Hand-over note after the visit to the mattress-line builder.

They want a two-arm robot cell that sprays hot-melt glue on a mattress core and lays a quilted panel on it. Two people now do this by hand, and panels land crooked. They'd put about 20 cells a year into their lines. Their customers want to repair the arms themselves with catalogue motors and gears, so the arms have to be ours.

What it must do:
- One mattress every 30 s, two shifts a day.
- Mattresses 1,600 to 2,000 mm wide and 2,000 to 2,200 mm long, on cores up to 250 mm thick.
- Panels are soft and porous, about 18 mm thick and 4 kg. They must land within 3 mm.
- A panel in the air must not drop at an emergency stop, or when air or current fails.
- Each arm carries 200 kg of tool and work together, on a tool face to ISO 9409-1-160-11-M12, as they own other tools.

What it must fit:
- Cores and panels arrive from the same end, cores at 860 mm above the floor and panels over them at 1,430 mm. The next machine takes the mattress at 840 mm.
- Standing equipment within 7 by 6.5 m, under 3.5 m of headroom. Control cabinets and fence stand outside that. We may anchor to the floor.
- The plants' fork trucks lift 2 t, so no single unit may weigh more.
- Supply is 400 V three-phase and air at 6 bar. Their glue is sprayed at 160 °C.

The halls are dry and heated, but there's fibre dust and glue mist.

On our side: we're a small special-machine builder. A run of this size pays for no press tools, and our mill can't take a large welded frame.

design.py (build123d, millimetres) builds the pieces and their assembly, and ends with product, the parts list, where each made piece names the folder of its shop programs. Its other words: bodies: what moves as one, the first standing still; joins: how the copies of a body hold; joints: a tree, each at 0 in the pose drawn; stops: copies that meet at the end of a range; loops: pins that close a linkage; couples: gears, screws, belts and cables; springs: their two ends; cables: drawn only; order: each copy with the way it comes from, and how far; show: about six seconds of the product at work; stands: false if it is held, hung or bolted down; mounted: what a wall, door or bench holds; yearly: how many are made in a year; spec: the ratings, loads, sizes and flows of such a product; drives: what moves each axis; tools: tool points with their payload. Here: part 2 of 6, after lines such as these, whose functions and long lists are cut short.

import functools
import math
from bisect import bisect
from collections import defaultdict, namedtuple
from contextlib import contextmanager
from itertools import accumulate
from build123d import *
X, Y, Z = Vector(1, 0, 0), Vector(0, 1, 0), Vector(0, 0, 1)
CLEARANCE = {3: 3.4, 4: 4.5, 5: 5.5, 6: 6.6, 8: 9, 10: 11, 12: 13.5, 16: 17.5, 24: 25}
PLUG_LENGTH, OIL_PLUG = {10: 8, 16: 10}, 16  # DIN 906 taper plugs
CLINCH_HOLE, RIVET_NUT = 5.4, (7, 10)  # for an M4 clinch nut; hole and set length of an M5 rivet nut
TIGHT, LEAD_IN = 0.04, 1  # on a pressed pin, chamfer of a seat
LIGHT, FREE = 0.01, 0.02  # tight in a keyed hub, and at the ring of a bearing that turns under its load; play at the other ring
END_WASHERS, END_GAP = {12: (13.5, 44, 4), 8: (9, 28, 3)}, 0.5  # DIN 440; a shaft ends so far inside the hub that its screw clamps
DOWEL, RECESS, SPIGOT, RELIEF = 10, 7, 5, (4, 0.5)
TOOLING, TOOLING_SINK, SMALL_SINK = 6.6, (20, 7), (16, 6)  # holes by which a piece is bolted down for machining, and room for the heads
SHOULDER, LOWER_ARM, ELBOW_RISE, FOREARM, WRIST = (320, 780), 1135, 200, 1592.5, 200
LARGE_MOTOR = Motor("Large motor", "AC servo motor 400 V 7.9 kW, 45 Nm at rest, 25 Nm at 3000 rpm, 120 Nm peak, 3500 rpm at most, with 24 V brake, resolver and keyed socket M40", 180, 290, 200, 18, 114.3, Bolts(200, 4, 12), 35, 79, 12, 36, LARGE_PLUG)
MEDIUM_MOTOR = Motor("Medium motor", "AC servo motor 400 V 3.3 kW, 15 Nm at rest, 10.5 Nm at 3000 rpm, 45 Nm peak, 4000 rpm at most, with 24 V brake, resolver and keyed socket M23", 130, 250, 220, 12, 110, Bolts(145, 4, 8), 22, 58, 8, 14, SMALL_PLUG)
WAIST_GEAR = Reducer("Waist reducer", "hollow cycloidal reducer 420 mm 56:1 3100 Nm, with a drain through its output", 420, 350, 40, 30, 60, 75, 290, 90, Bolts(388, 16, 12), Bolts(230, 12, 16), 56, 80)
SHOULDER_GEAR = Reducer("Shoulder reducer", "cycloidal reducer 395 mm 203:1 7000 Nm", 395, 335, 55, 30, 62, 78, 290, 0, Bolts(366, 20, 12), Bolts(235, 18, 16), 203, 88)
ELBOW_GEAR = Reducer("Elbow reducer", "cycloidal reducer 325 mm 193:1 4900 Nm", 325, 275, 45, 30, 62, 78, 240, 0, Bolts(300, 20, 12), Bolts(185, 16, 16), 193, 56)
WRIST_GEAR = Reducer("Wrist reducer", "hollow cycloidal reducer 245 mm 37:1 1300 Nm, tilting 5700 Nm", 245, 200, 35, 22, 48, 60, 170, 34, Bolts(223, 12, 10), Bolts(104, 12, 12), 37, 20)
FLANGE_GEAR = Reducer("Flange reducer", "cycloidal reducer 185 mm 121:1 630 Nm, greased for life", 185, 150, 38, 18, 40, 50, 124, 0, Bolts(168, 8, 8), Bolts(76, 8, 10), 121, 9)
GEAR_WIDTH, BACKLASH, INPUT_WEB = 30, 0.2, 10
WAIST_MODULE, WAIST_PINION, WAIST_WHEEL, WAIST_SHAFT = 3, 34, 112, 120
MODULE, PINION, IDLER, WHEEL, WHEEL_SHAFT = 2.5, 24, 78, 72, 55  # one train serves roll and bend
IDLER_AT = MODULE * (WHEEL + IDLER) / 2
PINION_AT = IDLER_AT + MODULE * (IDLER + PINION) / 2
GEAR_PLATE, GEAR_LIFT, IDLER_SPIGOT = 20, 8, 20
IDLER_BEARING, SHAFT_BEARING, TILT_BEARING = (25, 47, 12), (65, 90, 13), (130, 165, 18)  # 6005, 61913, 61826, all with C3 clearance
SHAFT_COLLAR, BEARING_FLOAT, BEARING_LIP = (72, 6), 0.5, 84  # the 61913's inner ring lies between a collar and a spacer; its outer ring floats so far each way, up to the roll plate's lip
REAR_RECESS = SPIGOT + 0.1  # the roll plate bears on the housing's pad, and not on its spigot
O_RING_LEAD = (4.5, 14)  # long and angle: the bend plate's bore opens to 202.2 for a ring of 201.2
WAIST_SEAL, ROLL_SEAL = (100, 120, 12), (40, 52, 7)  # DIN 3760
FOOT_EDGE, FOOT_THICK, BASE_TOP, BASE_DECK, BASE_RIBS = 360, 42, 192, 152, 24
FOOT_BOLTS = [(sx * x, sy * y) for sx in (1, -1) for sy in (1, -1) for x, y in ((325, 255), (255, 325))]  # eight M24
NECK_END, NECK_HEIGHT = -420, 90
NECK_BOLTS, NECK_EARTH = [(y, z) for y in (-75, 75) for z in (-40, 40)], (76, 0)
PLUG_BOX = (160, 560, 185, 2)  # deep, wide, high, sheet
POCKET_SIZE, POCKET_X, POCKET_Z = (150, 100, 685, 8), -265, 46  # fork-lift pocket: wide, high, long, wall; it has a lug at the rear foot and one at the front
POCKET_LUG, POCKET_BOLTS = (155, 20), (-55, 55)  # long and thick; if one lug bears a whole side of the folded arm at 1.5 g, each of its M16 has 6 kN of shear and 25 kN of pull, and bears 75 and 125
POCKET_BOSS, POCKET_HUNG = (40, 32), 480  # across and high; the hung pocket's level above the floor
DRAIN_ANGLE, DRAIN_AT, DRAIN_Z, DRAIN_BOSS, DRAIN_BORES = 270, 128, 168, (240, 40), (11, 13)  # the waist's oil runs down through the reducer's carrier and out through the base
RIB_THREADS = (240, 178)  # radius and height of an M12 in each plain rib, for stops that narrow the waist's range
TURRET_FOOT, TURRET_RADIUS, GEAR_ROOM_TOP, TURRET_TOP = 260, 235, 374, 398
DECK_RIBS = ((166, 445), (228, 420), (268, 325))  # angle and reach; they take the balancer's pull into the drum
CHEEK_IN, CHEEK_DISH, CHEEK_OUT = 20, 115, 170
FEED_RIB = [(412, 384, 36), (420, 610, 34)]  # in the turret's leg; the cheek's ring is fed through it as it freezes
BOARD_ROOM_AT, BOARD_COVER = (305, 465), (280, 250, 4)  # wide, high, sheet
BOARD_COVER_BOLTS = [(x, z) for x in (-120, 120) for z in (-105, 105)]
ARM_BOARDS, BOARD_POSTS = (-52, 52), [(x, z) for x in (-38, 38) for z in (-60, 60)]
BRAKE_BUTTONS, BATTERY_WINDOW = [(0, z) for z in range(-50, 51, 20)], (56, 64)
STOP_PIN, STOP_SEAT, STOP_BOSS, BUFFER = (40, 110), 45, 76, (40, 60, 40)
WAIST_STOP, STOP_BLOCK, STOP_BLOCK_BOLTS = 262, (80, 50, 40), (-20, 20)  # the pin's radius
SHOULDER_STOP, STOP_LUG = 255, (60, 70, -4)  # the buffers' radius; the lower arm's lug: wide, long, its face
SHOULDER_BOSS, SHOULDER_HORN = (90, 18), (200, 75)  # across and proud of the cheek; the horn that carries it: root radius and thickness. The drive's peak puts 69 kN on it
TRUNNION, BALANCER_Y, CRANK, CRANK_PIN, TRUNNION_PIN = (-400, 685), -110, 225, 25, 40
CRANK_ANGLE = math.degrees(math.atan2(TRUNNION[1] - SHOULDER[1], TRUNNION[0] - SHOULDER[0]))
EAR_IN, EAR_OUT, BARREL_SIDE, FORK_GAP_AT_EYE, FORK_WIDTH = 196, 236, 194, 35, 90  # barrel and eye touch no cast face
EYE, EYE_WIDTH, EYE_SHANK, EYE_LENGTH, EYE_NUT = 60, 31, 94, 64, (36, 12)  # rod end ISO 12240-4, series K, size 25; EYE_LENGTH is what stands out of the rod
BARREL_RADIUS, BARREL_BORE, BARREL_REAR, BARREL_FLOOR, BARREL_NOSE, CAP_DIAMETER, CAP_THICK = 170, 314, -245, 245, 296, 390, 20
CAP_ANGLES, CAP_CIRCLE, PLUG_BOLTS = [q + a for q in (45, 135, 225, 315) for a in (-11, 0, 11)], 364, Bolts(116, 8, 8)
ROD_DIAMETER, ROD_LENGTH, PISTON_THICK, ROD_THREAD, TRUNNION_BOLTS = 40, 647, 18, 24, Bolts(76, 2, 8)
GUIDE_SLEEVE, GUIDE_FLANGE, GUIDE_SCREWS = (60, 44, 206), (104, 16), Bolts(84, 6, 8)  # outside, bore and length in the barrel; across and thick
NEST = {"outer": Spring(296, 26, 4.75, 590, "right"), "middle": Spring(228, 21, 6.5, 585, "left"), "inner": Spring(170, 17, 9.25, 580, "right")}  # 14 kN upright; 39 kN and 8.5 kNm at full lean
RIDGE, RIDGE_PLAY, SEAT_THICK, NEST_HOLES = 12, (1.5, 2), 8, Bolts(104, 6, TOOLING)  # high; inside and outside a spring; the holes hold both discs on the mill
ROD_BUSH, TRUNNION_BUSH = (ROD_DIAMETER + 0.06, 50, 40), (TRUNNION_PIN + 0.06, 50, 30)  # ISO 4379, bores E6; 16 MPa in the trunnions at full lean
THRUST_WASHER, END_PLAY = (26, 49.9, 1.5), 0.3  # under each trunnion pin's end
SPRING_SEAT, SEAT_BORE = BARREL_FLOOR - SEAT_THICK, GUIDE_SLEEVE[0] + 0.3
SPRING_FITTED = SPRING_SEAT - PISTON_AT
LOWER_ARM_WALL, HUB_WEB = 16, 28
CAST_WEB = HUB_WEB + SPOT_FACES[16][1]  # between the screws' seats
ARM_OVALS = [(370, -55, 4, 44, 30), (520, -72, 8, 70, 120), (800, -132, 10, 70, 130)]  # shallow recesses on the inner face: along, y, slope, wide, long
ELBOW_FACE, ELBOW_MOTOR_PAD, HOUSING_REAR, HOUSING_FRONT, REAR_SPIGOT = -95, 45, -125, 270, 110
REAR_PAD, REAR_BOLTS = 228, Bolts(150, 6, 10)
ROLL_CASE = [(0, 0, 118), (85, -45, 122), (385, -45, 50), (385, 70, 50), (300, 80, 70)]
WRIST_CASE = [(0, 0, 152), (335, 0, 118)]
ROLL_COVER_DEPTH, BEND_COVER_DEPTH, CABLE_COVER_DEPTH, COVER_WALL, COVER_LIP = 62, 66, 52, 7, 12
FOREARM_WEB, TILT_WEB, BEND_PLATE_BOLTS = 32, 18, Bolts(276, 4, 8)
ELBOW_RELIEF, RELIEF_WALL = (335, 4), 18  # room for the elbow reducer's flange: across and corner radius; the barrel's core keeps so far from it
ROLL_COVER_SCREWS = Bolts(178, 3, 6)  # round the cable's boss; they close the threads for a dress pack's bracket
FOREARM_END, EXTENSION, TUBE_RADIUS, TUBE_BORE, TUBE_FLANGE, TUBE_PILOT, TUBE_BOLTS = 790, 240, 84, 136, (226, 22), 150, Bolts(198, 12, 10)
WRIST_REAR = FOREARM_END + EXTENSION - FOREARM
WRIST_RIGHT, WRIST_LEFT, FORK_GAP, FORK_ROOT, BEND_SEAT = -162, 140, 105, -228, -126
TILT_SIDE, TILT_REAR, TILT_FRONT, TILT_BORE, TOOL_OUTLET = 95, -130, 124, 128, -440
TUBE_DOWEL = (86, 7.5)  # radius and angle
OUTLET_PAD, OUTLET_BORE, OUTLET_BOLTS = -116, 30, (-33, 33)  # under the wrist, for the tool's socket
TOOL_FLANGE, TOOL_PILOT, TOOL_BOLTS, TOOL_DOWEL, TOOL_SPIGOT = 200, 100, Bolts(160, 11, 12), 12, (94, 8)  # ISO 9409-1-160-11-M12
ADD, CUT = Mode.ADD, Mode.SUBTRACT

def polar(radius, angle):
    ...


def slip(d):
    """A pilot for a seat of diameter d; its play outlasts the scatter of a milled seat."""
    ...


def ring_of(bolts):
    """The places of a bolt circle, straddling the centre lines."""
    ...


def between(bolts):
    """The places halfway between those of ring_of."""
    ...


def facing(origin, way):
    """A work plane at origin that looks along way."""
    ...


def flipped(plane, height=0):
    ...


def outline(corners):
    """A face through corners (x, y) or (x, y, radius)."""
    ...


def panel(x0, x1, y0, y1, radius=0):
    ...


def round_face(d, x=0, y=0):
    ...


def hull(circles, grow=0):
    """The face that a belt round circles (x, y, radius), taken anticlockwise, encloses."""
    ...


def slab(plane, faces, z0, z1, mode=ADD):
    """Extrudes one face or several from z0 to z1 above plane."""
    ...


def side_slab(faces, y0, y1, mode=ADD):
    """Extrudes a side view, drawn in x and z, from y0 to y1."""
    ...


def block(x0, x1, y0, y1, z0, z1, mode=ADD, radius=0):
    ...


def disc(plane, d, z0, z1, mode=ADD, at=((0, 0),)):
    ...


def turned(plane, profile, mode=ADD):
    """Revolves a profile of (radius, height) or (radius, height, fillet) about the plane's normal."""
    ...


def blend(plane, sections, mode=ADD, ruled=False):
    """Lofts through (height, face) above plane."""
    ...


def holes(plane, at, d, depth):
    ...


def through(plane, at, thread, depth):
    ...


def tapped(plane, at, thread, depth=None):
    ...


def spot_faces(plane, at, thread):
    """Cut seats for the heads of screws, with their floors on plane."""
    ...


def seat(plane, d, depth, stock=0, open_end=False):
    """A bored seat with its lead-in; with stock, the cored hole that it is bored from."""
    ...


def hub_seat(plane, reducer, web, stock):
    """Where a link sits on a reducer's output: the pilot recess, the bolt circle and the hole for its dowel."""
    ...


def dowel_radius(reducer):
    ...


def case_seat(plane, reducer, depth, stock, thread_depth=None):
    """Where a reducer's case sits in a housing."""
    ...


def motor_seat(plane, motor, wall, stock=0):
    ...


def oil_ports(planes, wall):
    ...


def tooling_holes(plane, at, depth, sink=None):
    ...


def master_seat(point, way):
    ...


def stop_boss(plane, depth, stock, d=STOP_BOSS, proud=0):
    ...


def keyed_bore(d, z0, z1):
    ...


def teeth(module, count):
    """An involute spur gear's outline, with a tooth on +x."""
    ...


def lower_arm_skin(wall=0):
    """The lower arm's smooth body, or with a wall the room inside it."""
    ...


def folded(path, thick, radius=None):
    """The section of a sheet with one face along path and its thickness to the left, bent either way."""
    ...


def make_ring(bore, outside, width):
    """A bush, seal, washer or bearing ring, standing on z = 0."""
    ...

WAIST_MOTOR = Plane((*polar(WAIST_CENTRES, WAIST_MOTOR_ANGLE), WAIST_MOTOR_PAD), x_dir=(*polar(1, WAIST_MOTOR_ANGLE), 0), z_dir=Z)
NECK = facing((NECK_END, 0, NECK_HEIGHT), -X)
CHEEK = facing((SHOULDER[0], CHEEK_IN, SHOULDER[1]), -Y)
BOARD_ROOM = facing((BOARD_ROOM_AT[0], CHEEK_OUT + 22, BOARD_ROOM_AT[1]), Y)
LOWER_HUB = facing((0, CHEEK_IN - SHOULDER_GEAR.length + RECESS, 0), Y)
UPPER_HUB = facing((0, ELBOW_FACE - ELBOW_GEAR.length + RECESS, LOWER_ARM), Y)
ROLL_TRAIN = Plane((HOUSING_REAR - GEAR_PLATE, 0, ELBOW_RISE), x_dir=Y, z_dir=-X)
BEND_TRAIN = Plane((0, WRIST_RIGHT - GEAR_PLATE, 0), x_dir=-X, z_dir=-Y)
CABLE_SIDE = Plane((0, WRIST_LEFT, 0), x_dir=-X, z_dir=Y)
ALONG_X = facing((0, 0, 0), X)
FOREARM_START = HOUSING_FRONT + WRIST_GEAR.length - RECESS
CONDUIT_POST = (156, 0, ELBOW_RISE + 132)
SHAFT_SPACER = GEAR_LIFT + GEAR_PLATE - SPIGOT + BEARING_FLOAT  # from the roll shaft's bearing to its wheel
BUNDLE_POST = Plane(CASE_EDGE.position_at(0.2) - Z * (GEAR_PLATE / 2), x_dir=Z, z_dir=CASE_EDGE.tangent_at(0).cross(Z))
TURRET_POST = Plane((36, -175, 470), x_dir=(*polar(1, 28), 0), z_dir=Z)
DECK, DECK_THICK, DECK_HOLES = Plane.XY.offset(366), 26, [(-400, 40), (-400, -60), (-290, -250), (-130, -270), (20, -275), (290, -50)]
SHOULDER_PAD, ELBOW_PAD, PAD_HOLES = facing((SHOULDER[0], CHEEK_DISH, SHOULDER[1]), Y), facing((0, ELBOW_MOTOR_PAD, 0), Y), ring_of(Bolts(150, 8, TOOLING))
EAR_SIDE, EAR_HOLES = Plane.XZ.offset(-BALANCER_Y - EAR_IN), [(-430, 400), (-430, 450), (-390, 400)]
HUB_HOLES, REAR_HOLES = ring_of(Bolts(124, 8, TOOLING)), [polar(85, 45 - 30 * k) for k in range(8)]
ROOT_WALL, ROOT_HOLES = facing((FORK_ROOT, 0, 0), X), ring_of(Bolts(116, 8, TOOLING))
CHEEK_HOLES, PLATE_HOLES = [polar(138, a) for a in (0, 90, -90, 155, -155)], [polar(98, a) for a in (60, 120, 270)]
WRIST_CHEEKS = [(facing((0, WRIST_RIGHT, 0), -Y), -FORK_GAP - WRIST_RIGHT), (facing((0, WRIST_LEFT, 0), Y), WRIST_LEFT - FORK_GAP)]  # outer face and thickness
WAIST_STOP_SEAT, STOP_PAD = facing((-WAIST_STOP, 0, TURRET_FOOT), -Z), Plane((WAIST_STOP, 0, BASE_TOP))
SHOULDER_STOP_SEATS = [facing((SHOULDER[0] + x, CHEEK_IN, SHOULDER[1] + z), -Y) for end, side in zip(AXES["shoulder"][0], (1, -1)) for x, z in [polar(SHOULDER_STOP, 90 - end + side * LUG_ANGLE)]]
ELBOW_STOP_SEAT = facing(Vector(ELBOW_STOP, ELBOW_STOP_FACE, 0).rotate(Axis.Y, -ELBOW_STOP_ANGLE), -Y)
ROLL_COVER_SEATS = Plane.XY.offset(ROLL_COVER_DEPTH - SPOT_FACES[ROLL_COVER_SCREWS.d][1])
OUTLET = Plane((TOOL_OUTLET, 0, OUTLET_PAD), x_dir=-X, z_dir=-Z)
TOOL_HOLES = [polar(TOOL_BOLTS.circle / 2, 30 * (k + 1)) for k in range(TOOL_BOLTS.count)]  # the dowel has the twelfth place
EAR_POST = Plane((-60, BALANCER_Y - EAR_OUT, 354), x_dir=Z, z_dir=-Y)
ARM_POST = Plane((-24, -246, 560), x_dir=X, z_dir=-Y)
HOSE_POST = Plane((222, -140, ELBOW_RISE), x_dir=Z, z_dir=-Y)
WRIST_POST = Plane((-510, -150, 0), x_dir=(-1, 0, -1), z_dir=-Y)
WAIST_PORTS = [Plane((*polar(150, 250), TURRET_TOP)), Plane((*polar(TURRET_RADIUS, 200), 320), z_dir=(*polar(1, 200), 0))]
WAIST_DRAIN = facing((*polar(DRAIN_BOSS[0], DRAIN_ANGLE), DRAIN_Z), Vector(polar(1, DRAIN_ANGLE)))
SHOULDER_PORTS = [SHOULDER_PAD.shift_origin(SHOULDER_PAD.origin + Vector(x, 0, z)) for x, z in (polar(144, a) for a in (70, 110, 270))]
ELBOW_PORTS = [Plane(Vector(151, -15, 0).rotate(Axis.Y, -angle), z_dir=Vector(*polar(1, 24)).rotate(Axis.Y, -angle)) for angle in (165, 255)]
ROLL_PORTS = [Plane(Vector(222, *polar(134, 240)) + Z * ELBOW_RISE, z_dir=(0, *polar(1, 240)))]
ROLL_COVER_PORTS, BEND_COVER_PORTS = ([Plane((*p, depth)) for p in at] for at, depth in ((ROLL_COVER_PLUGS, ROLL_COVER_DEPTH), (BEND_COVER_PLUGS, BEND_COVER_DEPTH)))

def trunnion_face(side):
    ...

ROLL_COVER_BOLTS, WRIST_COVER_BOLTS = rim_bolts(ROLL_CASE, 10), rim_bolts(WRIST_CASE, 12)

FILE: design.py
# ======================================================================== Arm: castings; with stock, each function gives the raw casting
def make_base(stock=0):
    corner = [(150, 150), (FOOT_EDGE, 175, 20), (FOOT_EDGE, FOOT_EDGE, 30), (175, FOOT_EDGE, 20)]
    rib = outline([(195, 160), (298, 60), (298, 112, 10), (268, 176, 12), (195, 182)])
    buttress = outline([(240, 20), (392, 20), (385, 60), (335, 140, 15), (240, 150)])
    with BuildPart() as base:
        turned(Plane.XY, [(0, -stock), (322, -stock), (322, 4), (318, 62, 20), (275, 118, 40), (208, 172), (200, BASE_TOP - 2), (200, BASE_TOP + stock), (0, BASE_TOP + stock)])
        slab(Plane.XY, [outline(corner).rotate(Axis.Z, a) for a in (0, 90, 180, 270)], -stock, FOOT_THICK)
        angles = [a for a in range(0, 360, 360 // BASE_RIBS) if a != DRAIN_ANGLE]
        disc(WAIST_DRAIN, DRAIN_BOSS[1], -50, 0)
        for shape, thick, corners in ((rib, 26, False), (buttress, 44, True)):
            extrude([Plane.XZ.rotated((0, 0, a)).offset(-thick / 2) * shape for a in angles if (a % 90 == 45) == corners], thick)
        slab(NECK, panel(-95, 95, -62, 62, 20), -170, 0)
        side_slab(outline([(195, 160), (304, 60), (304, BASE_TOP + stock), (195, BASE_TOP + stock)]), -22, 22)  # pad of the stop block
        turned(Plane.XY, [(0, -stock), (294, -stock), (294, 4), (291, 54, 15), (255, 98, 25), (188, BASE_DECK, 15), (0, BASE_DECK)], CUT)
        slab(NECK, panel(-58, 58, -42, 42, 20), -230, 0, CUT)  # cable way from the connector box
        disc(Plane.XY, WAIST_GEAR.bore + 20, BASE_DECK - 1, BASE_TOP + stock, CUT)
        hub_seat(Plane.XY.offset(BASE_TOP), WAIST_GEAR, BASE_TOP - RECESS - BASE_DECK, stock)
        if not stock:
            through(Plane.XY.offset(FOOT_THICK), FOOT_BOLTS, 24, FOOT_THICK)
            tapped(NECK, NECK_BOLTS, 8)
            tapped(NECK, [NECK_EARTH], 6)
            for side in (1, -1):
                tapped(facing((0, side * FOOT_EDGE, FOOT_THICK / 2), Y * side), [(end * POCKET_X + x, 0) for end in (1, -1) for x in POCKET_BOLTS], 16)
            tapped(WAIST_DRAIN, [(0, 0)], OIL_PLUG, 18)
            holes(WAIST_DRAIN, [(0, 0)], DRAIN_BORES[1], DRAIN_BOSS[0] - DRAIN_AT + 8)
            disc(Plane.XY, DRAIN_BORES[0], DRAIN_Z, BASE_TOP, CUT, [polar(DRAIN_AT, DRAIN_ANGLE)])
            tapped(STOP_PAD, [(x, 0) for x in STOP_BLOCK_BOLTS], 16)
            tapped(Plane.XY.offset(RIB_THREADS[1] + 3), [polar(RIB_THREADS[0], a) for a in angles if a % 90 != 45 and 15 < a % 180 < 165], 12)
            master_seat((0, 298, 100), Y)
    return base.part


def make_turret(stock=0):
    leg = [(30, 404, 55), (400, 388, 55), (SHOULDER[0], 700, 150), (250, 720, 130)]
    dish, motor_wall = CHEEK_IN - CHEEK_DISH, CHEEK_IN - CHEEK_DISH + 32
    left_ear = hull([(*TRUNNION, 62), (-425, 372, 34), (-265, 372, 34)])
    right_ear = outline([(-460, 735, 45), (-462, 600, 150), (-300, 338, 120), (40, 338), (40, 372), (-215, 395, 160), (-350, 600, 120), (-335, 745, 50)])
    with BuildPart() as turret:
        blend(Plane.XZ, [(12 - CHEEK_OUT, hull(leg, -22)), (45 - CHEEK_OUT, hull(leg)), (-CHEEK_IN - 10, hull(leg))], ruled=True)
        slab(BOARD_ROOM, panel(-140, 140, -125, 125, 25), -72, 0)
        block(56, 170, 125, 180, 505, 521, radius=10)  # ledge on the leg
        side_slab(hull(leg, -22), CHEEK_IN + 32, CHEEK_OUT - 34, CUT)
        slab(BOARD_ROOM, panel(-112, 112, -88, 88, 20), -62, 0, CUT)
        side_slab(hull(FEED_RIB), CHEEK_IN + 30, CHEEK_IN + 92)
        disc(CHEEK, 330, -170, -20, CUT)
        turned(CHEEK, [(0, 0), (220, 0), (220, -4), (222, -75, 40), (182, CHEEK_IN - CHEEK_OUT, 10), (166, CHEEK_IN - CHEEK_OUT, 4), (160, dish - 4), (160, dish), (0, dish)])
        disc(CHEEK, SHOULDER_GEAR.flange + 3, -4, stock)
        disc(SHOULDER_PAD, 256, -4, stock)
        turned(Plane.XY, [(0, TURRET_FOOT - stock), (TURRET_RADIUS, TURRET_FOOT - stock), (TURRET_RADIUS, 356, 14), (196, TURRET_TOP, 20), (0, TURRET_TOP)])
        slab(DECK, outline([(-455, 126, 20), (-455, -60, 40), (-290, -344, 20), (45, -344, 30), (425, 0, 20), (425, 60), (0, 60), (-200, 126)]), -DECK_THICK, 0)  # deck of the cradle
        slab(Plane((60, -318, 0), x_dir=(*polar(1, 42), 0), z_dir=(*polar(1, -48), 0)), outline([(0, 350), (490, 350), (490, 560), (400, 545, 30), (300, 470, 200), (0, 385)]), -24, 0)  # front rib
        side_slab(left_ear, BALANCER_Y + EAR_IN, BALANCER_Y + EAR_OUT)
        side_slab(right_ear, BALANCER_Y - EAR_OUT, BALANCER_Y - EAR_IN)
        extrude([Plane.XZ.rotated((0, 0, a)).offset(-15) * outline([(225, 272), (far, 330), (far, 342), (225, 342)]) for a, far in DECK_RIBS], 30)
        disc(TURRET_POST, 32, TURRET_TOP - 6 - TURRET_POST.origin.Z, 0)
        disc(WAIST_MOTOR, 164, -114, -20)
        stop_boss(WAIST_STOP_SEAT, DECK.origin.Z - DECK_THICK - TURRET_FOOT + 2, stock)
        for plane in SHOULDER_STOP_SEATS:
            (root, thick), (across, proud) = SHOULDER_HORN, SHOULDER_BOSS
            side_slab(hull([(*SHOULDER, root), (plane.origin.X, plane.origin.Z, across / 2 + 3)]), CHEEK_IN + 4, CHEEK_IN + 4 + thick)
            stop_boss(plane, 10, stock, across, proud)
        disc(Plane((*polar(TURRET_RADIUS, 68), 288), z_dir=(*polar(1, 68), 0)), 28, -6, 10)  # small boss on the drum
        for side in (1, -1):
            disc(trunnion_face(side), 104, -4, stock)
            seat(trunnion_face(side), TRUNNION_PIN, EAR_OUT - EAR_IN, stock, open_end=True)
        slab(WAIST_MOTOR, panel(-96, 96, -96, 96, 14), -36, stock)
        turned(Plane.XY, [(0, 302), (176, 302), (210, 310, 10), (210, 346, 15), (184, GEAR_ROOM_TOP, 10), (0, GEAR_ROOM_TOP)], CUT)  # gear room
        disc(WAIST_MOTOR, 122, -99, -34, CUT)
        block(0, 600, 0, CHEEK_OUT, SHOULDER[1] + 217, 1100, CUT)  # a flat to stand on, upside down
        disc(CHEEK, SHOULDER_GEAR.pilot + 8, motor_wall, -16, CUT)
        disc(SHOULDER_PAD, LARGE_MOTOR.pilot + 6, -34, -8, CUT)
        disc(Plane.XY, WAIST_GEAR.pilot + 8, TURRET_FOOT + 16, 306, CUT)
        case_seat(facing((0, 0, TURRET_FOOT), -Z), WAIST_GEAR, 17, stock)
        case_seat(CHEEK, SHOULDER_GEAR, 17, stock)
        motor_seat(WAIST_MOTOR, LARGE_MOTOR, 36, stock)
        motor_seat(SHOULDER_PAD, LARGE_MOTOR, 9, stock)
        turned(Plane.XY, [(0, TURRET_TOP), (92, TURRET_TOP), (92, 520, 40), (0, 520)], CUT)  # cable way, open to the boards
        disc(Plane.XY, WAIST_SEAL[0] + 6, GEAR_ROOM_TOP - 1, TURRET_TOP + 1, CUT)
        seat(facing((0, 0, GEAR_ROOM_TOP), -Z), WAIST_SEAL[1], WAIST_SEAL[2], stock)
        if not stock:
            for side in (1, -1):
                tapped(trunnion_face(side), ring_of(TRUNNION_BOLTS), TRUNNION_BOLTS.d)
            tapped(BOARD_ROOM, BOARD_COVER_BOLTS, 6)
            for post in (TURRET_POST, EAR_POST):
                tapped(post, [(0, 0)], 8)
            master_seat((0, TURRET_RADIUS, 290), Y)
            master_seat((SHOULDER[0], 45, SHOULDER[1] + 217), Z)
            oil_ports(WAIST_PORTS, 25)
            oil_ports(SHOULDER_PORTS, 32)
            tooling_holes(DECK, DECK_HOLES, DECK_THICK)
            tooling_holes(SHOULDER_PAD, PAD_HOLES, 33, TOOLING_SINK)
            tooling_holes(EAR_SIDE, EAR_HOLES, EAR_OUT - EAR_IN)
    return turret.part


def make_lower_arm(stock=0):
    pin, (lug, long, face) = polar(CRANK, CRANK_ANGLE), STOP_LUG
    fork = hull([(*pin, 36), (-120, -16, 70)])
    with BuildPart() as arm:
        add(lower_arm_skin())
        for side in (1, -1):
            side_slab(fork, *sorted(BALANCER_Y + side * y for y in (FORK_GAP_AT_EYE / 2, FORK_WIDTH / 2)))
        for z, y in ((440, -52), (600, -72)):  # bosses for a dress pack
            side_slab([round_face(36, x, z) for x in (-50, 76)], y - 30, y)
        disc(ARM_POST, 36, -20, 0)
        side_slab(panel(-lug / 2, lug / 2, SHOULDER_STOP - long / 2, SHOULDER_STOP + long / 2, 8), -66, face)
        side_slab(panel(-lug, lug, SHOULDER_STOP - long / 2 - 20, SHOULDER_STOP + long / 2 + 20, 20), -66, -49)  # its foot
        side_slab(panel(-104, -48, 912, 962, 10), -160, -141)  # pad under the elbow
        for z, y, slope, wide, tall in ARM_OVALS:
            with BuildSketch(Plane((12, y - 3, z), x_dir=X, z_dir=Y.rotate(Axis.X, slope))):
                SlotOverall(max(wide, tall), min(wide, tall), rotation=90 * (tall > wide))
            extrude(amount=10, mode=CUT)
        add(lower_arm_skin(LOWER_ARM_WALL), mode=CUT)
        disc(UPPER_HUB, ELBOW_GEAR.flange + 8, stock, 60, CUT)
        for hub, reducer, outside, window in ((LOWER_HUB, SHOULDER_GEAR, 326, 284), (UPPER_HUB, ELBOW_GEAR, 272, 222)):
            disc(hub, outside, -RECESS - CAST_WEB, stock)
            disc(hub, window, -260, -RECESS - CAST_WEB, CUT)
            hub_seat(hub, reducer, HUB_WEB, stock)
            if not stock:
                spot_faces(flipped(hub, -RECESS - HUB_WEB), ring_of(reducer.hub_bolts), reducer.hub_bolts.d)
                tooling_holes(hub.offset(-RECESS), HUB_HOLES, CAST_WEB, TOOLING_SINK)
        if not stock:
            holes(facing((pin[0], BALANCER_Y + 50, pin[1]), Y), [(0, 0)], CRANK_PIN, 100)
            tapped(ARM_POST, [(0, 0)], 8, 20)
            master_seat((0, -28, SHOULDER_STOP + long / 2), Z)
            master_seat((-152, -222, LOWER_ARM), -X)
    return arm.part


def make_arm_housing(stock=0):
    barrel, drum = facing((0, 0, ELBOW_RISE), X), facing((0, ELBOW_FACE, 0), -Y)
    rear, front, pad = HOUSING_REAR - stock, HOUSING_FRONT + stock, ELBOW_PAD
    relief, corner = ELBOW_RELIEF
    with BuildPart() as housing:
        turned(barrel, [(0, HOUSING_REAR + 2), (116, HOUSING_REAR + 2), (114, -70, 200), (114, 150, 120), (134, 215, 30), (134, front), (0, front)])
        side_slab(outline([(-60, 0), (60, -100), (245, 110), (200, 200), (-60, 200)]), -16, 16)  # web under the nose
        disc(facing(CONDUIT_POST, Z), 44, -30, 0)
        disc(HOSE_POST, 32, -24, 0)
        stop_boss(ELBOW_STOP_SEAT, 110, stock)
        disc(Plane((238, 0, ELBOW_RISE), z_dir=(0, *polar(1, 25))), 30, 120, 140)  # small boss on the nose
        with BuildPart(mode=Mode.PRIVATE) as core:
            turned(barrel, [(0, HOUSING_REAR + 30), (98, HOUSING_REAR + 30, 14), (98, 150, 100), (112, 205, 8), (112, HOUSING_FRONT - 32, 6), (0, HOUSING_FRONT - 32)])
            turned(drum, [(0, -RELIEF_WALL), (relief / 2 + RELIEF_WALL, -RELIEF_WALL, RELIEF_WALL + corner), (relief / 2 + RELIEF_WALL, 40), (0, 40)], CUT)
        add(core.part, mode=CUT)
        turned(drum, [(0, stock), (164, stock), (164, -52, 30), (134, ELBOW_FACE - ELBOW_MOTOR_PAD + 22, 10), (0, ELBOW_FACE - ELBOW_MOTOR_PAD + 22)])
        for angle in (-75, -40, -5, 30, 185, 220):  # ribs along the drum
            outward = X.rotate(Axis.Y, -angle)
            slab(Plane((0, 0, 0), x_dir=outward, z_dir=outward.cross(Y)), outline([(120, -60), (161, -60), (158, 8, 12), (120, 20)]), -9, 9)
        slab(pad, panel(-92, 92, -92, 92, 12), -34, stock)
        turned(drum, [(0, stock), (relief / 2, stock, corner), (relief / 2, 40), (0, 40)], CUT)
        slab(ROLL_TRAIN, hull(ROLL_CASE, 4), -GEAR_PLATE - 2, 40, CUT)  # room for the gear plate
        disc(barrel, REAR_PAD, rear, HOUSING_REAR + 4)
        turned(drum, [(0, -40), (140, -40), (140, -56, 12), (112, ELBOW_FACE - ELBOW_MOTOR_PAD + 34, 10), (0, ELBOW_FACE - ELBOW_MOTOR_PAD + 34)], CUT)
        disc(barrel, slip(REAR_SPIGOT) + 2 * stock, rear - SPIGOT, rear)
        disc(barrel, SHAFT_BEARING[1] - 10, rear - SPIGOT, HOUSING_REAR + 31, CUT)
        seat(facing((HOUSING_REAR - SPIGOT, 0, ELBOW_RISE), -X), SHAFT_BEARING[1] + FREE, SHAFT_BEARING[2] + 2 * BEARING_FLOAT, stock)
        case_seat(drum, ELBOW_GEAR, 41, stock)
        case_seat(barrel.offset(HOUSING_FRONT), WRIST_GEAR, 33, stock)
        motor_seat(pad, LARGE_MOTOR, 35, stock)
        if not stock:
            tapped(ROLL_TRAIN.offset(-GEAR_PLATE), ring_of(REAR_BOLTS), REAR_BOLTS.d)
            for post in (facing(CONDUIT_POST, Z), HOSE_POST):
                tapped(post, [(0, 0)], 8)
            oil_ports(ELBOW_PORTS + ROLL_PORTS, 24)
            master_seat((-164, -80, 0), -X)
            master_seat((254, 0, ELBOW_RISE + 134), Z)
            tooling_holes(pad, PAD_HOLES, 35, TOOLING_SINK)
            tooling_holes(ROLL_TRAIN.offset(-GEAR_PLATE), REAR_HOLES, 38, TOOLING_SINK)
    return housing.part


def make_forearm(stock=0):
    start, end, (flange, thick) = FOREARM_START - stock, FOREARM_END + stock, TUBE_FLANGE
    floor = FOREARM_START + RECESS + FOREARM_WEB
    with BuildPart() as forearm:
        turned(ALONG_X, [(0, start), (128, start), (128, 365, 40), (96, 450, 150), (TUBE_RADIUS, 700), (TUBE_RADIUS, FOREARM_END - thick, 4), (flange / 2, FOREARM_END - thick), (flange / 2, end), (0, end)])
        side_slab(hull([(500, 0, 56), (590, 0, 56)]), -101, 101)  # an oval pad on each side
        disc(facing((684, 0, 0), Y), 30, 76, 93)  # small boss ahead of the left pad
        for side in (1, -1):
            slab(facing((0, side * 101, 0), Y * side), hull([(500, 0, 46), (590, 0, 46)]), -3, 0, CUT)
        turned(ALONG_X, [(0, floor), (110, floor, 8), (80, 446, 140), (TUBE_BORE / 2, 700), (TUBE_BORE / 2, end), (0, end)], CUT)
        disc(ALONG_X, 60, start, floor, CUT)
        hub_seat(facing((FOREARM_START, 0, 0), -X), WRIST_GEAR, FOREARM_WEB, stock)
        seat(ALONG_X.offset(FOREARM_END), TUBE_PILOT, RECESS, stock)
        if not stock:
            through(ALONG_X.offset(FOREARM_END), between(TUBE_BOLTS), TUBE_BOLTS.d, thick)
            tube_dowel(FOREARM_END, X)
            master_seat((342, 0, 128), Z)
            holes(ALONG_X.offset(floor), [(dowel_radius(WRIST_GEAR), 0)], DOWEL, FOREARM_WEB)  # the dowel's hole runs through
    return forearm.part


def make_extension(stock=0):
    (flange, thick), end = TUBE_FLANGE, EXTENSION + stock
    with BuildPart() as extension:
        turned(ALONG_X, [(TUBE_BORE / 2, -stock), (flange / 2, -stock), (flange / 2, thick, 3), (TUBE_RADIUS, thick + 22, 20), (TUBE_RADIUS, EXTENSION - thick, 4),
                         (flange / 2, EXTENSION - thick), (flange / 2, end), (TUBE_BORE / 2, end)])
        tube_spigot(0, stock, between(TUBE_BOLTS))
        seat(ALONG_X.offset(EXTENSION), TUBE_PILOT, RECESS, stock)
        if not stock:
            through(ALONG_X.offset(EXTENSION), ring_of(TUBE_BOLTS), TUBE_BOLTS.d, thick)
            holes(facing((0, 0, 0), -X), ring_of(TUBE_BOLTS), 12, 2 * thick + 2)  # the driver's way to the wrist's screws
            tube_dowel(EXTENSION, X)
    return extension.part


def tube_dowel(x, way):
    holes(facing((x, *polar(*TUBE_DOWEL)), way), [(0, 0)], DOWEL, 14)


def tube_spigot(x, stock, bolts):
    """The rear face of the extension and of the wrist: a spigot inside a tapped bolt circle."""
    outer, end = slip(TUBE_PILOT) / 2 + stock, x - SPIGOT - stock
    turned(ALONG_X, [(TUBE_BORE / 2, end), (outer, end), (outer, x), (TUBE_BORE / 2, x)])
    if not stock:
        tapped(facing((x, 0, 0), -X), bolts, TUBE_BOLTS.d)
        tube_dowel(x, -X)


def make_wrist_housing(stock=0):
    sides, right = Plane((0, 0, 0), x_dir=-X, z_dir=Y), facing((0, WRIST_RIGHT, 0), -Y)
    middle, neck_start = (WRIST_RIGHT + WRIST_LEFT) / 2, WRIST_REAR + 30
    neck = lambda y0, y1, z, r: panel(y0, y1, -z, z, r)
    with BuildPart() as wrist:
        blend(sides, [(WRIST_RIGHT, hull(WRIST_CASE)), (middle, hull(WRIST_CASE, 9)), (WRIST_LEFT, hull(WRIST_CASE))])
        if stock:
            slab(sides, hull(WRIST_CASE), WRIST_RIGHT - stock, WRIST_RIGHT)
            slab(sides, hull(WRIST_CASE), WRIST_LEFT, WRIST_LEFT + stock)
        disc(ALONG_X, TUBE_FLANGE[0], WRIST_REAR - stock, neck_start)
        blend(ALONG_X, [(neck_start - 2, neck(-107, 107, 107, 104)), (-460, neck(-140, 124, 111, 85)), (-350, neck(-156, 134, 114, 45))])
        slab(OUTLET, panel(-24, 24, -44, 44, 8), -14, 0)
        disc(WRIST_POST, 32, -45, 0)
        slab(sides, hull(WRIST_CASE, -16) & panel(145, 500, -200, 200), WRIST_RIGHT - stock, WRIST_LEFT + stock, CUT)  # motor and cable room
        slab(Plane.XY, panel(FORK_ROOT - 14, -130, -FORK_GAP - 15, FORK_GAP + 15, 20), -128, 128)
        blend(ALONG_X, [(neck_start + 2, neck(-88, 88, 88, 84)), (-480, neck(-116, 104, 94, 76)), (-400, neck(-134, 114, 96, 54))], CUT, ruled=True)
        disc(ALONG_X, TUBE_BORE, WRIST_REAR - stock, neck_start + 8, CUT)
        block(FORK_ROOT, 200, -FORK_GAP, FORK_GAP, -200, 200, CUT, radius=12)
        block(WRIST_CASE[0][2] + 0.5, 200, -200, 200, -200, 200, CUT)  # flats for the fork to stand on
        holes(OUTLET, [(0, 0)], OUTLET_BORE, 56)
        tube_spigot(WRIST_REAR, stock, ring_of(TUBE_BOLTS))
        seat(right, WRIST_GEAR.flange + 5, BEND_SEAT - WRIST_RIGHT, stock)
        case_seat(facing((0, BEND_SEAT, 0), -Y), WRIST_GEAR, -FORK_GAP - BEND_SEAT, stock, -FORK_GAP - BEND_SEAT)
        disc(sides, TILT_BEARING[1] - 12, FORK_GAP, WRIST_LEFT + stock, CUT)
        seat(CABLE_SIDE, TILT_BEARING[1] + FREE, TILT_BEARING[2], stock)
        if not stock:
            tapped(BEND_TRAIN.offset(-GEAR_PLATE), WRIST_COVER_BOLTS, 6)
            tapped(BEND_TRAIN.offset(-GEAR_PLATE), ring_of(BEND_PLATE_BOLTS), BEND_PLATE_BOLTS.d)
            tapped(CABLE_SIDE, WRIST_COVER_BOLTS, 6)
            tapped(OUTLET, [(0, y) for y in OUTLET_BOLTS], 5, 14)
            tapped(WRIST_POST, [(0, 0)], 8)
            master_seat((0, 118, 153), Z)
            tooling_holes(ROOT_WALL, ROOT_HOLES, 15)
            for side, cheek in WRIST_CHEEKS:
                tooling_holes(side, CHEEK_HOLES, cheek, SMALL_SINK)
    return wrist.part


def make_tilt_housing(stock=0):
    right, left, front = facing((0, -TILT_SIDE, 0), -Y), facing((0, TILT_SIDE, 0), Y), ALONG_X.offset(TILT_FRONT)
    with BuildPart() as housing:
        blend(ALONG_X, [(TILT_REAR, panel(-70, 70, -68, 68, 26)), (-95, panel(-84, 84, -82, 82, 34)), (40, panel(-84, 84, -86, 86, 44)), (96, panel(-88, 88, -88, 88, 84))], ruled=True)
        disc(front, FLANGE_GEAR.flange + 1, -32, stock)
        disc(right, WRIST_GEAR.hub + 16, -25, stock)
        disc(left, TILT_BORE + 30, -25, stock)
        blend(ALONG_X, [(TILT_REAR + 12, panel(-60, 60, -58, 58, 16)), (-90, panel(-70, 70, -70, 70, 24)), (62, panel(-70, 70, -72, 72, 40))], CUT, ruled=True)
        disc(ALONG_X, FLANGE_GEAR.pilot + 4, 60, TILT_FRONT - 26, CUT)
        disc(right, TILT_BORE, -60, -RECESS - TILT_WEB, CUT)
        disc(left, TILT_BORE + 4, -60, -24, CUT)
        case_seat(front, FLANGE_GEAR, 27, stock)
        hub_seat(right, WRIST_GEAR, TILT_WEB, stock)
        seat(left, TILT_BORE, 26, stock, open_end=True)
        if not stock:
            master_seat((0, 0, 85), Z)
            master_seat((110, 0, 93), Z)
    return housing.part


def cover_shell(case, bolts, depth, bevel, stock, ports=()):
    """A dished cover on z = 0, with a scallop and a boss at each screw, and a boss behind each oil plug."""
    blend(Plane.XY, [(0, hull(case)), (depth - bevel, hull(case, -3)), (depth, hull(case, -3 - bevel))], ruled=True)
    blend(Plane.XY, [(0, hull(case, -COVER_WALL - 1)), (depth - bevel - 3, hull(case, -COVER_WALL - 3)), (depth - COVER_WALL, hull(case, -6 - bevel))], CUT, ruled=True)
    with BuildPart(mode=Mode.PRIVATE) as bosses:
        disc(Plane.XY, 28, 0, depth - 4, at=bolts)
        blend(Plane.XY, [(0, hull(case, -2)), (depth - bevel, hull(case, -5)), (depth - 2, hull(case, -4 - bevel))], Mode.INTERSECT, ruled=True)
    add(bosses.part)
    disc(Plane.XY, 17, COVER_LIP, depth, CUT, bolts)
    for port in ports:
        disc(port, 2 * OIL_PLUG, -13, -3)
    if stock:
        extrude(faces().sort_by(Axis.Z)[0], stock)
    else:
        through(Plane.XY.offset(COVER_LIP), bolts, 6, COVER_LIP)
        oil_ports(ports, 13)


def make_roll_cover(stock=0):
    top = ROLL_COVER_DEPTH + 8
    with BuildPart() as cover:
        cover_shell(ROLL_CASE, ROLL_COVER_BOLTS, ROLL_COVER_DEPTH, 20, stock, ROLL_COVER_PORTS)
        turned(Plane.XY, [(0, ROLL_COVER_DEPTH - COVER_WALL - 3 - stock), (42, ROLL_COVER_DEPTH - COVER_WALL - 3 - stock), (42, ROLL_COVER_DEPTH - 3), (82, ROLL_COVER_DEPTH - 3), (80, ROLL_COVER_DEPTH + 5, 3),
                          (56, ROLL_COVER_DEPTH + 6), (52, top + 6, 4), (40, top + 6, 3), (34, top - 2), (0, top - 2)])
        disc(Plane.XY, ROLL_SEAL[0] + 3, 0, top, CUT)
        disc(Plane.XY, 16, ROLL_COVER_DEPTH - 18, ROLL_COVER_DEPTH - 6, at=between(ROLL_COVER_SCREWS))
        if not stock:
            spot_faces(ROLL_COVER_SEATS, between(ROLL_COVER_SCREWS), ROLL_COVER_SCREWS.d)
            tapped(ROLL_COVER_SEATS, between(ROLL_COVER_SCREWS), ROLL_COVER_SCREWS.d, 13)
        seat(facing((0, 0, ROLL_COVER_DEPTH - COVER_WALL - 3), -Z), ROLL_SEAL[1], ROLL_SEAL[2], stock)
    return cover.part


def make_bend_cover(stock=0):
    with BuildPart() as cover:
        cover_shell(WRIST_CASE, WRIST_COVER_BOLTS, BEND_COVER_DEPTH, 24, stock, BEND_COVER_PORTS)
        for x, d in ((20, 170), (IDLER_AT, 115), (PINION_AT + 10, 95)):  # three shallow rounds over the gears
            turned(Plane((x, 0, BEND_COVER_DEPTH)), [(0, -2), (d / 2 - 3, -2), (d / 2, 0), (0, 0)], CUT)
    return cover.part


def make_cable_cover(stock=0):
    with BuildPart() as cover:
        cover_shell(WRIST_CASE, WRIST_COVER_BOLTS, CABLE_COVER_DEPTH, 26, stock)
    return cover.part

def make_balancer_barrel(stock=0):
    bore, rear, nose = BARREL_BORE / 2, BARREL_REAR - stock, ALONG_X.offset(BARREL_NOSE)
    with BuildPart() as barrel:
        turned(ALONG_X, [(0, rear), (CAP_DIAMETER / 2, rear), (CAP_DIAMETER / 2, BARREL_REAR + 24, 4), (BARREL_RADIUS, BARREL_REAR + 30, 10), (BARREL_RADIUS, BARREL_FLOOR + 8, 26),
                         (128, BARREL_FLOOR + 20, 20), (76, BARREL_FLOOR + 24, 10), (66, BARREL_NOSE - 4), (66, BARREL_NOSE + stock), (0, BARREL_NOSE + stock)])
        for side in (1, -1):
            disc(facing((0, side * BARREL_SIDE, 0), Y * side), 104, -60, stock)
        disc(facing((0, 0, BARREL_RADIUS + 10), Z), 44, -20, 0)  # for a lifting eye
        turned(ALONG_X, [(0, rear), (bore, rear), (bore, BARREL_FLOOR, 3), (0, BARREL_FLOOR)], CUT)
        seat(nose, GUIDE_SLEEVE[0], BARREL_NOSE - BARREL_FLOOR, stock, open_end=True)
        for side in (1, -1):
            seat(facing((0, side * BARREL_SIDE, 0), Y * side), TRUNNION_BUSH[1], TRUNNION_BUSH[2] + THRUST_WASHER[2], stock)
        if not stock:
            tapped(facing((BARREL_REAR, 0, 0), -X), CAP_BOLTS, 10, 22)
            tapped(nose, ring_of(GUIDE_SCREWS), GUIDE_SCREWS.d)
            tapped(facing((0, 0, BARREL_RADIUS + 10), Z), [(0, 0)], 10, 19)
    return barrel.part


# ======================================================================== Arm: plates, gears and turned pieces
CAP_BOLTS = [polar(CAP_CIRCLE / 2, a) for a in CAP_ANGLES]


def gear_plate(case):
    """Carries the motor and the idler; its gear side is z = 0."""
    slab(Plane.XY, hull(case), -GEAR_PLATE, 0)
    holes(Plane.XY, [(PINION_AT, 0)], MEDIUM_MOTOR.pilot, GEAR_PLATE)
    holes(Plane.XY, [(PINION_AT + x, y) for x, y in ring_of(MEDIUM_MOTOR.bolts)], MEDIUM_MOTOR.bolts.d, GEAR_PLATE)
    holes(Plane.XY, [(IDLER_AT, 0)], IDLER_SPIGOT, SPIGOT)
    holes(Plane.XY, [(IDLER_AT, 0)], 10, GEAR_PLATE)


def make_roll_plate():
    with BuildPart() as plate:
        gear_plate(ROLL_CASE)
        holes(Plane.XY, [(0, 0)], BEARING_LIP, GEAR_PLATE)
        disc(Plane.XY, REAR_SPIGOT, -GEAR_PLATE, REAR_RECESS - GEAR_PLATE, CUT)
        tapped(BUNDLE_POST, [(0, 0)], 8, 18)
        through(Plane.XY, ring_of(REAR_BOLTS), REAR_BOLTS.d, GEAR_PLATE)
        holes(Plane.XY, ring_of(REAR_BOLTS), 18, 11)
        tapped(Plane.XY, ROLL_COVER_BOLTS, 6, GEAR_PLATE)
        tooling_holes(Plane.XY, PLATE_HOLES, GEAR_PLATE)
    return plate.part


def make_bend_plate():
    with BuildPart() as plate:
        gear_plate(WRIST_CASE)
        r, (long, angle) = WRIST_GEAR.pilot / 2, O_RING_LEAD
        turned(Plane.XY, [(0, -GEAR_PLATE), (r + long * math.tan(math.radians(angle)), -GEAR_PLATE), (r, long - GEAR_PLATE), (r, 0), (0, 0)], CUT)
        through(Plane.XY, WRIST_COVER_BOLTS, 6, GEAR_PLATE)
        through(Plane.XY, ring_of(BEND_PLATE_BOLTS), BEND_PLATE_BOLTS.d, GEAR_PLATE)
        holes(Plane.XY, ring_of(BEND_PLATE_BOLTS), 15, 9)
    return plate.part


def keyed_gear(module, count, shaft):
    slab(Plane.XY, teeth(module, count), 0, GEAR_WIDTH)
    keyed_bore(shaft, 0, GEAR_WIDTH)


def make_waist_pinion():
    with BuildPart() as gear:
        keyed_gear(WAIST_MODULE, WAIST_PINION, LARGE_MOTOR.shaft)
    return gear.part


def make_waist_wheel():
    with BuildPart() as gear:
        keyed_gear(WAIST_MODULE, WAIST_WHEEL, WAIST_SHAFT)
    return gear.part


def make_pinion():
    with BuildPart() as gear:
        keyed_gear(MODULE, PINION, MEDIUM_MOTOR.shaft)
    return gear.part


def make_wheel():
    with BuildPart() as gear:
        keyed_gear(MODULE, WHEEL, WHEEL_SHAFT)
    return gear.part


def make_idler():
    _, outside, width = IDLER_BEARING
    with BuildPart() as gear:
        slab(Plane.XY, teeth(MODULE, IDLER), 0, GEAR_WIDTH)
        disc(Plane.XY, outside - 5, 0, GEAR_WIDTH, CUT)
        seat(Plane.XY.offset(GEAR_WIDTH), outside - LIGHT, width)
        seat(facing((0, 0, 0), -Z), outside - LIGHT, width)
    return gear.part


def make_idler_pin():
    spigot, journal, top = slip(IDLER_SPIGOT) / 2, IDLER_BEARING[0] / 2, GEAR_LIFT + GEAR_WIDTH - END_GAP
    with BuildPart() as pin:
        turned(Plane.XY, [(5.5, 0.5 - SPIGOT), (spigot - 0.5, 0.5 - SPIGOT), (spigot, 1 - SPIGOT), (spigot, 0), (15.5, 0), (15.5, GEAR_LIFT), (journal, GEAR_LIFT), (journal, top - 1), (journal - 1, top), (5.5, top)])
    return pin.part


def make_idler_spacer():
    """The pin's screw clamps the two inner rings through it."""
    bore, _, width = IDLER_BEARING
    with BuildPart() as spacer:
        turned(Plane.XY, [(bore / 2 + 0.1, 0), (15.5, 0), (15.5, GEAR_WIDTH - 2 * width), (bore / 2 + 0.1, GEAR_WIDTH - 2 * width)])
    return spacer.part


def make_shaft_spacer():
    """The roll wheel holds the shaft's bearing against its collar through it."""
    return make_ring(SHAFT_BEARING[0] + 0.3, SHAFT_COLLAR[0], SHAFT_SPACER - 0.1)


def make_stop_pin():
    """Quenched and tempered; at the drives' peak it bends with 295 MPa at the shoulder and 380 at the elbow, and yields at 750."""
    r, length = (STOP_PIN[0] + TIGHT) / 2, STOP_PIN[1]
    with BuildPart() as pin:
        turned(Plane.XY, [(0, 0), (r - 1, 0), (r, 2), (r, length - 2), (r - 1, length), (0, length)])
    return pin.part


def make_stop_block():
    long, wide, high = STOP_BLOCK
    with BuildPart() as stop:
        block(-long / 2, long / 2, -wide / 2, wide / 2, 0, high)
        through(Plane.XY.offset(high), [(x, 0) for x in STOP_BLOCK_BOLTS], 16, high)
    return stop.part


def make_tilt_trunnion():
    """Pressed into the tilt housing through the left bearing; the cables of the last motor pass through it."""
    stub, journal = TILT_BORE / 2 + TIGHT, (TILT_BEARING[0] + 2 * LIGHT) / 2
    with BuildPart() as trunnion:
        turned(Plane.XY, [(54, TILT_SIDE - 20), (stub - 1, TILT_SIDE - 20), (stub, TILT_SIDE - 18), (stub, TILT_SIDE), (journal, TILT_SIDE), (journal, WRIST_LEFT), (70, WRIST_LEFT),
                          (70, WRIST_LEFT + 6), (56, WRIST_LEFT + 6), (54, WRIST_LEFT + 4)])
    return trunnion.part


def make_tool_flange():
    """The tool face, on z = 0, is after ISO 9409-1-160-11-M12."""
    back = TILT_FRONT + FLANGE_GEAR.length - RECESS - WRIST
    with BuildPart() as flange:
        turned(Plane.XY, [(0, back), (TOOL_FLANGE / 2 - 2, back), (TOOL_FLANGE / 2, back + 2), (TOOL_FLANGE / 2, -1), (TOOL_FLANGE / 2 - 1, 0), (0, 0)])
        seat(Plane.XY, TOOL_PILOT, 14)
        hub_seat(facing((0, 0, back), -Z), FLANGE_GEAR, 12, 0)
        tapped(Plane.XY, TOOL_HOLES, TOOL_BOLTS.d, -back)
        holes(Plane.XY, [(TOOL_BOLTS.circle / 2, 0)], TOOL_DOWEL, 14)
        master_seat((0, TOOL_FLANGE / 2, back / 2), Y)
    return flange.part


def make_balancer_cap():
    with BuildPart() as cap:
        disc(Plane.XY, CAP_DIAMETER, 0, CAP_THICK)
        disc(Plane.XY, 80, 0, CAP_THICK, CUT)
        through(Plane.XY.offset(CAP_THICK), CAP_BOLTS, 10, CAP_THICK)
        tapped(Plane.XY.offset(CAP_THICK), ring_of(PLUG_BOLTS), PLUG_BOLTS.d, CAP_THICK)
    return cap.part


def make_balancer_plug():
    """Closes the hole through which a jack screw takes the springs' force off the rod."""
    with BuildPart() as plug:
        turned(Plane.XY, [(0, -6), (38.5, -6), (39.5, -5), (39.5, 0), (70, 0), (70, 9), (69, 10), (43, 10), (41, 36), (37, 40), (0, 40)])
        through(Plane.XY.offset(10), ring_of(PLUG_BOLTS), PLUG_BOLTS.d, 10)
    return plug.part


def nest_grooves():
    """The inner and outer radius of the grooves in which the middle and the inner spring stand."""
    return [(spring.outer / 2 - spring.wire - RIDGE_PLAY[0], spring.outer / 2 + RIDGE_PLAY[1]) for spring in (NEST["middle"], NEST["inner"])]


def nest_rim(thick):
    """The outside of a disc that the springs stand on at z = 0, from its back up to the step inside the outer spring."""
    r = NEST["outer"].outer / 2
    step = r - NEST["outer"].wire - RIDGE_PLAY[0]
    return [(r - 1, -thick), (r, 1 - thick), (r, -1), (r - 1, 0), (step, 0), (step, RIDGE - 1), (step - 1, RIDGE)]


def nest_disc(bore, thick):
    with BuildPart() as plate:
        turned(Plane.XY, [(bore / 2, -thick), *nest_rim(thick), (bore / 2, RIDGE)])
        for inner, outer in nest_grooves():
            turned(Plane.XY, [(inner, 0), (outer, 0), (outer, RIDGE), (inner, RIDGE)], CUT)
        tooling_holes(Plane.XY.offset(RIDGE), ring_of(NEST_HOLES), RIDGE + thick)
    return plate.part


def make_piston():
    return nest_disc(CLEARANCE[ROD_THREAD], PISTON_THICK)


def make_spring_seat():
    """Lies on the barrel's floor, centred by the rod's guide"""
    return nest_disc(SEAT_BORE, SEAT_THICK)


def make_rod_guide():
    """Its flange lies on the barrel's nose at z = 0; it has a bush at each end."""
    (outside, bore, long), (flange, thick) = GUIDE_SLEEVE, GUIDE_FLANGE
    r = slip(outside) / 2
    with BuildPart() as guide:
        turned(Plane.XY, [(bore / 2, -long), (r - 1, -long), (r, 1 - long), (r, 0), (flange / 2, 0), (flange / 2, thick - 1), (flange / 2 - 1, thick), (bore / 2, thick)])
        for end in (Plane.XY.offset(thick), facing((0, 0, -long), -Z)):
            seat(end, *ROD_BUSH[1:])
        through(Plane.XY.offset(thick), ring_of(GUIDE_SCREWS), GUIDE_SCREWS.d, thick)
    return guide.part


def make_piston_rod():
    r, end = ROD_DIAMETER / 2, ROD_LENGTH
    with BuildPart() as rod:
        turned(Plane.XY, [(0, 0), (r - 1, 0), (r, 1), (r, end - 1), (r - 1, end), (0, end)])
        for z, way in ((0, -Z), (end, Z)):
            tapped(facing((0, 0, z), way), [(0, 0)], ROD_THREAD, 50)
    return rod.part


def make_rod_end():
    """Male rod end; its eye lies at the origin, its shank along -x."""
    with BuildPart() as end:
        side_slab(round_face(EYE), -11, 11)
        side_slab(round_face(34), -EYE_WIDTH / 2, EYE_WIDTH / 2)  # the ball
        disc(ALONG_X, ROD_THREAD, -EYE_SHANK, -20)
        side_slab(round_face(CRANK_PIN + FREE), -EYE_WIDTH, EYE_WIDTH, CUT)
    return end.part


def make_balancer_spring(spring):
    return make_ring(spring.outer - 2 * spring.wire, spring.outer, SPRING_FITTED)


def headed_pin(d, length, head, high):
    """Its shank is ground, up to a relief under the head."""
    wide, deep = RELIEF
    turned(Plane.XY, [(0, -length), (d / 2 - 1, -length), (d / 2, 2 - length), (d / 2, -wide), (d / 2 - deep, -wide), (d / 2 - deep, 0), (head / 2, 0), (head / 2, high - 2), (head / 2 - 2, high), (0, high)])


def make_crank_pin():
    with BuildPart() as pin:
        headed_pin(CRANK_PIN - FREE, FORK_WIDTH - 2, 38, 7)  # a sliding fit; its screw clamps it in the fork
        tapped(facing((0, 0, 2 - FORK_WIDTH), -Z), [(0, 0)], 10)
    return pin.part


def make_trunnion_pin():
    """Two screws keep it in; in the two threads between them they draw it out. Its end holds the barrel between the ears."""
    head = Plane.XY.offset(12)
    with BuildPart() as pin:
        headed_pin(TRUNNION_PIN - FREE, EAR_OUT - BARREL_SIDE + TRUNNION_BUSH[2] - END_PLAY, 100, 12)
        through(head, ring_of(TRUNNION_BOLTS), TRUNNION_BOLTS.d, 12)
        tapped(head, [(y, x) for x, y in ring_of(TRUNNION_BOLTS)], TRUNNION_BOLTS.d, 12)
    return pin.part


# ======================================================================== Arm: sheet pieces and bought fittings
def tray(long, wide, high, thick):
    """An open box, folded up from its floor on z = 0."""
    a, b, edge = long / 2, wide / 2, 2 * thick
    slab(Plane.YZ, folded([(-b, high), (-b, 0), (b, 0), (b, high)], thick), edge - a, a - edge)
    side_slab(folded([(-a, high), (-a, 0), (a, 0), (a, high)], thick), edge - b, b - edge)


PLUG_LID_BOLTS, PLUG_LID_REACH, SOCKET_Y, AIR_INLET_Y = (-50, 50), 24, (-120, 120), 230
SOCKET_BOLTS, SOCKET_HOLE = [(x, y) for x in (-16, 16) for y in (-51.5, 51.5)], (36, 86)  # heavy-duty connector, size 16B
HATCH, HATCH_BOLTS = (190, 112), [(y, NECK_HEIGHT - 4 + z) for y in (-105, 105) for z in (-50, 50)]


def make_plug_box():
    deep, wide, high, thick = PLUG_BOX
    front = facing((deep / 2, 0, NECK_HEIGHT - 4), X)
    with BuildPart() as box:
        back = 2 * thick - deep / 2
        slab(Plane.YZ, folded([(-wide / 2, high), (-wide / 2, 0), (wide / 2, 0), (wide / 2, high)], thick), back, -back)
        side_slab(folded([(back, 0), (deep / 2, 0), (deep / 2, high)], thick), 2 * thick - wide / 2, wide / 2 - 2 * thick)
        slab(front, panel(-56, 56, -40, 40, 20), -thick, 0, CUT)
        through(front, NECK_BOLTS, 8, thick)
        through(flipped(front, -thick), [NECK_EARTH], 6, thick)
        holes(Plane.XY.offset(thick), [(0, AIR_INLET_Y)], 16.5, thick)
        for y in SOCKET_Y:  # the sockets look down, clear of the pedestal
            block(-SOCKET_HOLE[0] / 2, SOCKET_HOLE[0] / 2, y - SOCKET_HOLE[1] / 2, y + SOCKET_HOLE[1] / 2, 0, thick, CUT, 3)
            through(Plane((0, y, thick)), SOCKET_BOLTS, 4, thick)
        for side in (1, -1):
            holes(facing((0, side * wide / 2, high - 11), Y * side), [(x, 0) for x in PLUG_LID_BOLTS], CLINCH_HOLE, thick)
    return box.part


def make_plug_back():
    """Welded in, as the box is too deep for a fourth fold; the screws in the base's neck are reached through its hatch."""
    (_, wide, high, thick), (across, up) = PLUG_BOX, HATCH
    with BuildPart() as back:
        block(-wide / 2, wide / 2, 0, high, -thick, 0)
        block(-across / 2, across / 2, NECK_HEIGHT - 4 - up / 2, NECK_HEIGHT - 4 + up / 2, -thick, 0, CUT, 5)
        holes(Plane.XY, HATCH_BOLTS, CLINCH_HOLE, thick)
    return back.part


def make_hatch_cover():
    with BuildPart() as cover:
        block(-115, 115, 6, PLUG_BOX[2] - 19, 0, PLUG_BOX[3], radius=4)
        through(Plane.XY.offset(PLUG_BOX[3]), HATCH_BOLTS, 4, PLUG_BOX[3])
    return cover.part


def make_plug_lid():
    """Drawn upside down; it reaches out over the box's back as a drip edge with round corners."""
    deep, wide, _, thick = PLUG_BOX
    with BuildPart() as lid:
        a, b, edge, corner = (deep + PLUG_LID_REACH) / 2 + thick + 2, wide / 2 + thick, 2 * thick, PLUG_LID_REACH
        slab(Plane.XY, outline([(edge - a, edge - b, corner), (a - edge, edge - b), (a - edge, b - edge), (edge - a, b - edge, corner)]), 0, thick)
        slab(Plane.YZ, folded([(-b, 21), (-b, 0), (b, 0), (b, 21)], thick), edge + corner - a, a - edge)
        side_slab(folded([(0, 0), (a, 0), (a, 21)], thick), edge - b, b - edge)
        side_slab(folded([(-a, 21), (-a, 0), (0, 0)], thick), edge + corner - b, b - edge - corner)
        for side in (1, -1):
            through(facing((PLUG_LID_REACH / 2, side * (wide / 2 + thick), 15), Y * side), [(x, 0) for x in PLUG_LID_BOLTS], 4, thick)
    return lid.part


def make_socket():
    with BuildPart() as socket:
        block(-22, 22, -57, 57, -10, 0, radius=4)
        block(-21, 21, -46, 46, -34, -10, radius=5)
        block(-17, 17, -42, 42, 0, 14, radius=3)
        slab(Plane.XY, outline([(-17, -42), (17, -42), (17, 42), (-9, 42), (-17, 34)]), -34, -14, CUT)  # keyed by its cut corner
        tapped(Plane.XY, SOCKET_BOLTS, 4, 10)
    return socket.part


def make_fork_pocket():
    wide, high, long, wall = POCKET_SIZE
    return sawn_tube(wide, high, wall, long)


def make_pocket_lug():
    """Welded along the pocket's inner wall; its screws lie under the pocket, in the side of the foot."""
    long, thick = POCKET_LUG
    with BuildPart() as lug:
        block(-long / 2, long / 2, 2, POCKET_Z + POCKET_SIZE[1] - 8, 0, thick, radius=4)
        through(Plane.XY.offset(thick), [(x, FOOT_THICK / 2) for x in POCKET_BOLTS], 16, thick)
    return lug.part


def make_pocket_boss():
    """Four of these, welded on the pedestal, hold a pocket by its own screws after the lift."""
    across, high = POCKET_BOSS
    with BuildPart() as boss:
        disc(Plane.XY, across, 0, high)
        tapped(Plane.XY.offset(high), [(0, 0)], 16, high)
    return boss.part


def make_board_cover():
    (wide, high, thick), (across, up) = BOARD_COVER, BATTERY_WINDOW
    with BuildPart() as cover:
        slab(Plane.XY, panel(-wide / 2, wide / 2, -high / 2, high / 2, 25), 0, thick)
        through(Plane.XY.offset(thick), BOARD_COVER_BOLTS, 6, thick)
        through(Plane.XY.offset(thick), [(x + at, y) for at in ARM_BOARDS for x, y in BOARD_POSTS], 4, thick)
        holes(Plane((ARM_BOARDS[1], 0, thick)), BRAKE_BUTTONS, 14.5, thick)
        slab(Plane((ARM_BOARDS[0], 0, 0)), panel(-across / 2, across / 2, -up / 2, up / 2, 6), 0, thick, CUT)
        tapped(Plane((ARM_BOARDS[0], 0, thick)), BATTERY_LID_BOLTS, 4, thick)
    return cover.part


BATTERY_LID_BOLTS = [(0, side * (BATTERY_WINDOW[1] / 2 + 8)) for side in (1, -1)]


def make_battery_lid():
    with BuildPart() as lid:
        block(-34, 34, -48, 48, 0, 2, radius=6)
        through(Plane.XY.offset(2), BATTERY_LID_BOLTS, 4, 2)
    return lid.part


def make_button_guard():
    """The brake release buttons end inside its slot, where a finger reaches them and nothing flat does."""
    with BuildPart() as guard:
        block(-46, 46, -72, 72, 0, BOARD_COVER[2], radius=6)
        block(-11, 11, -62, 62, 0, BOARD_COVER[2], CUT, 10)
        through(Plane.XY.offset(BOARD_COVER[2]), BOARD_POSTS, 4, BOARD_COVER[2])
    return guard.part


def arm_board():
    """A card on four tapped posts, which stand on z = 0."""
    block(-45, 45, -70, 70, 12, 13.6)
    disc(Plane.XY, 8, 0, 12, at=BOARD_POSTS)
    tapped(facing((0, 0, 0), -Z), BOARD_POSTS, 4, 10)
    block(-30, 30, 54, 68, 13.6, 28)  # keyed header
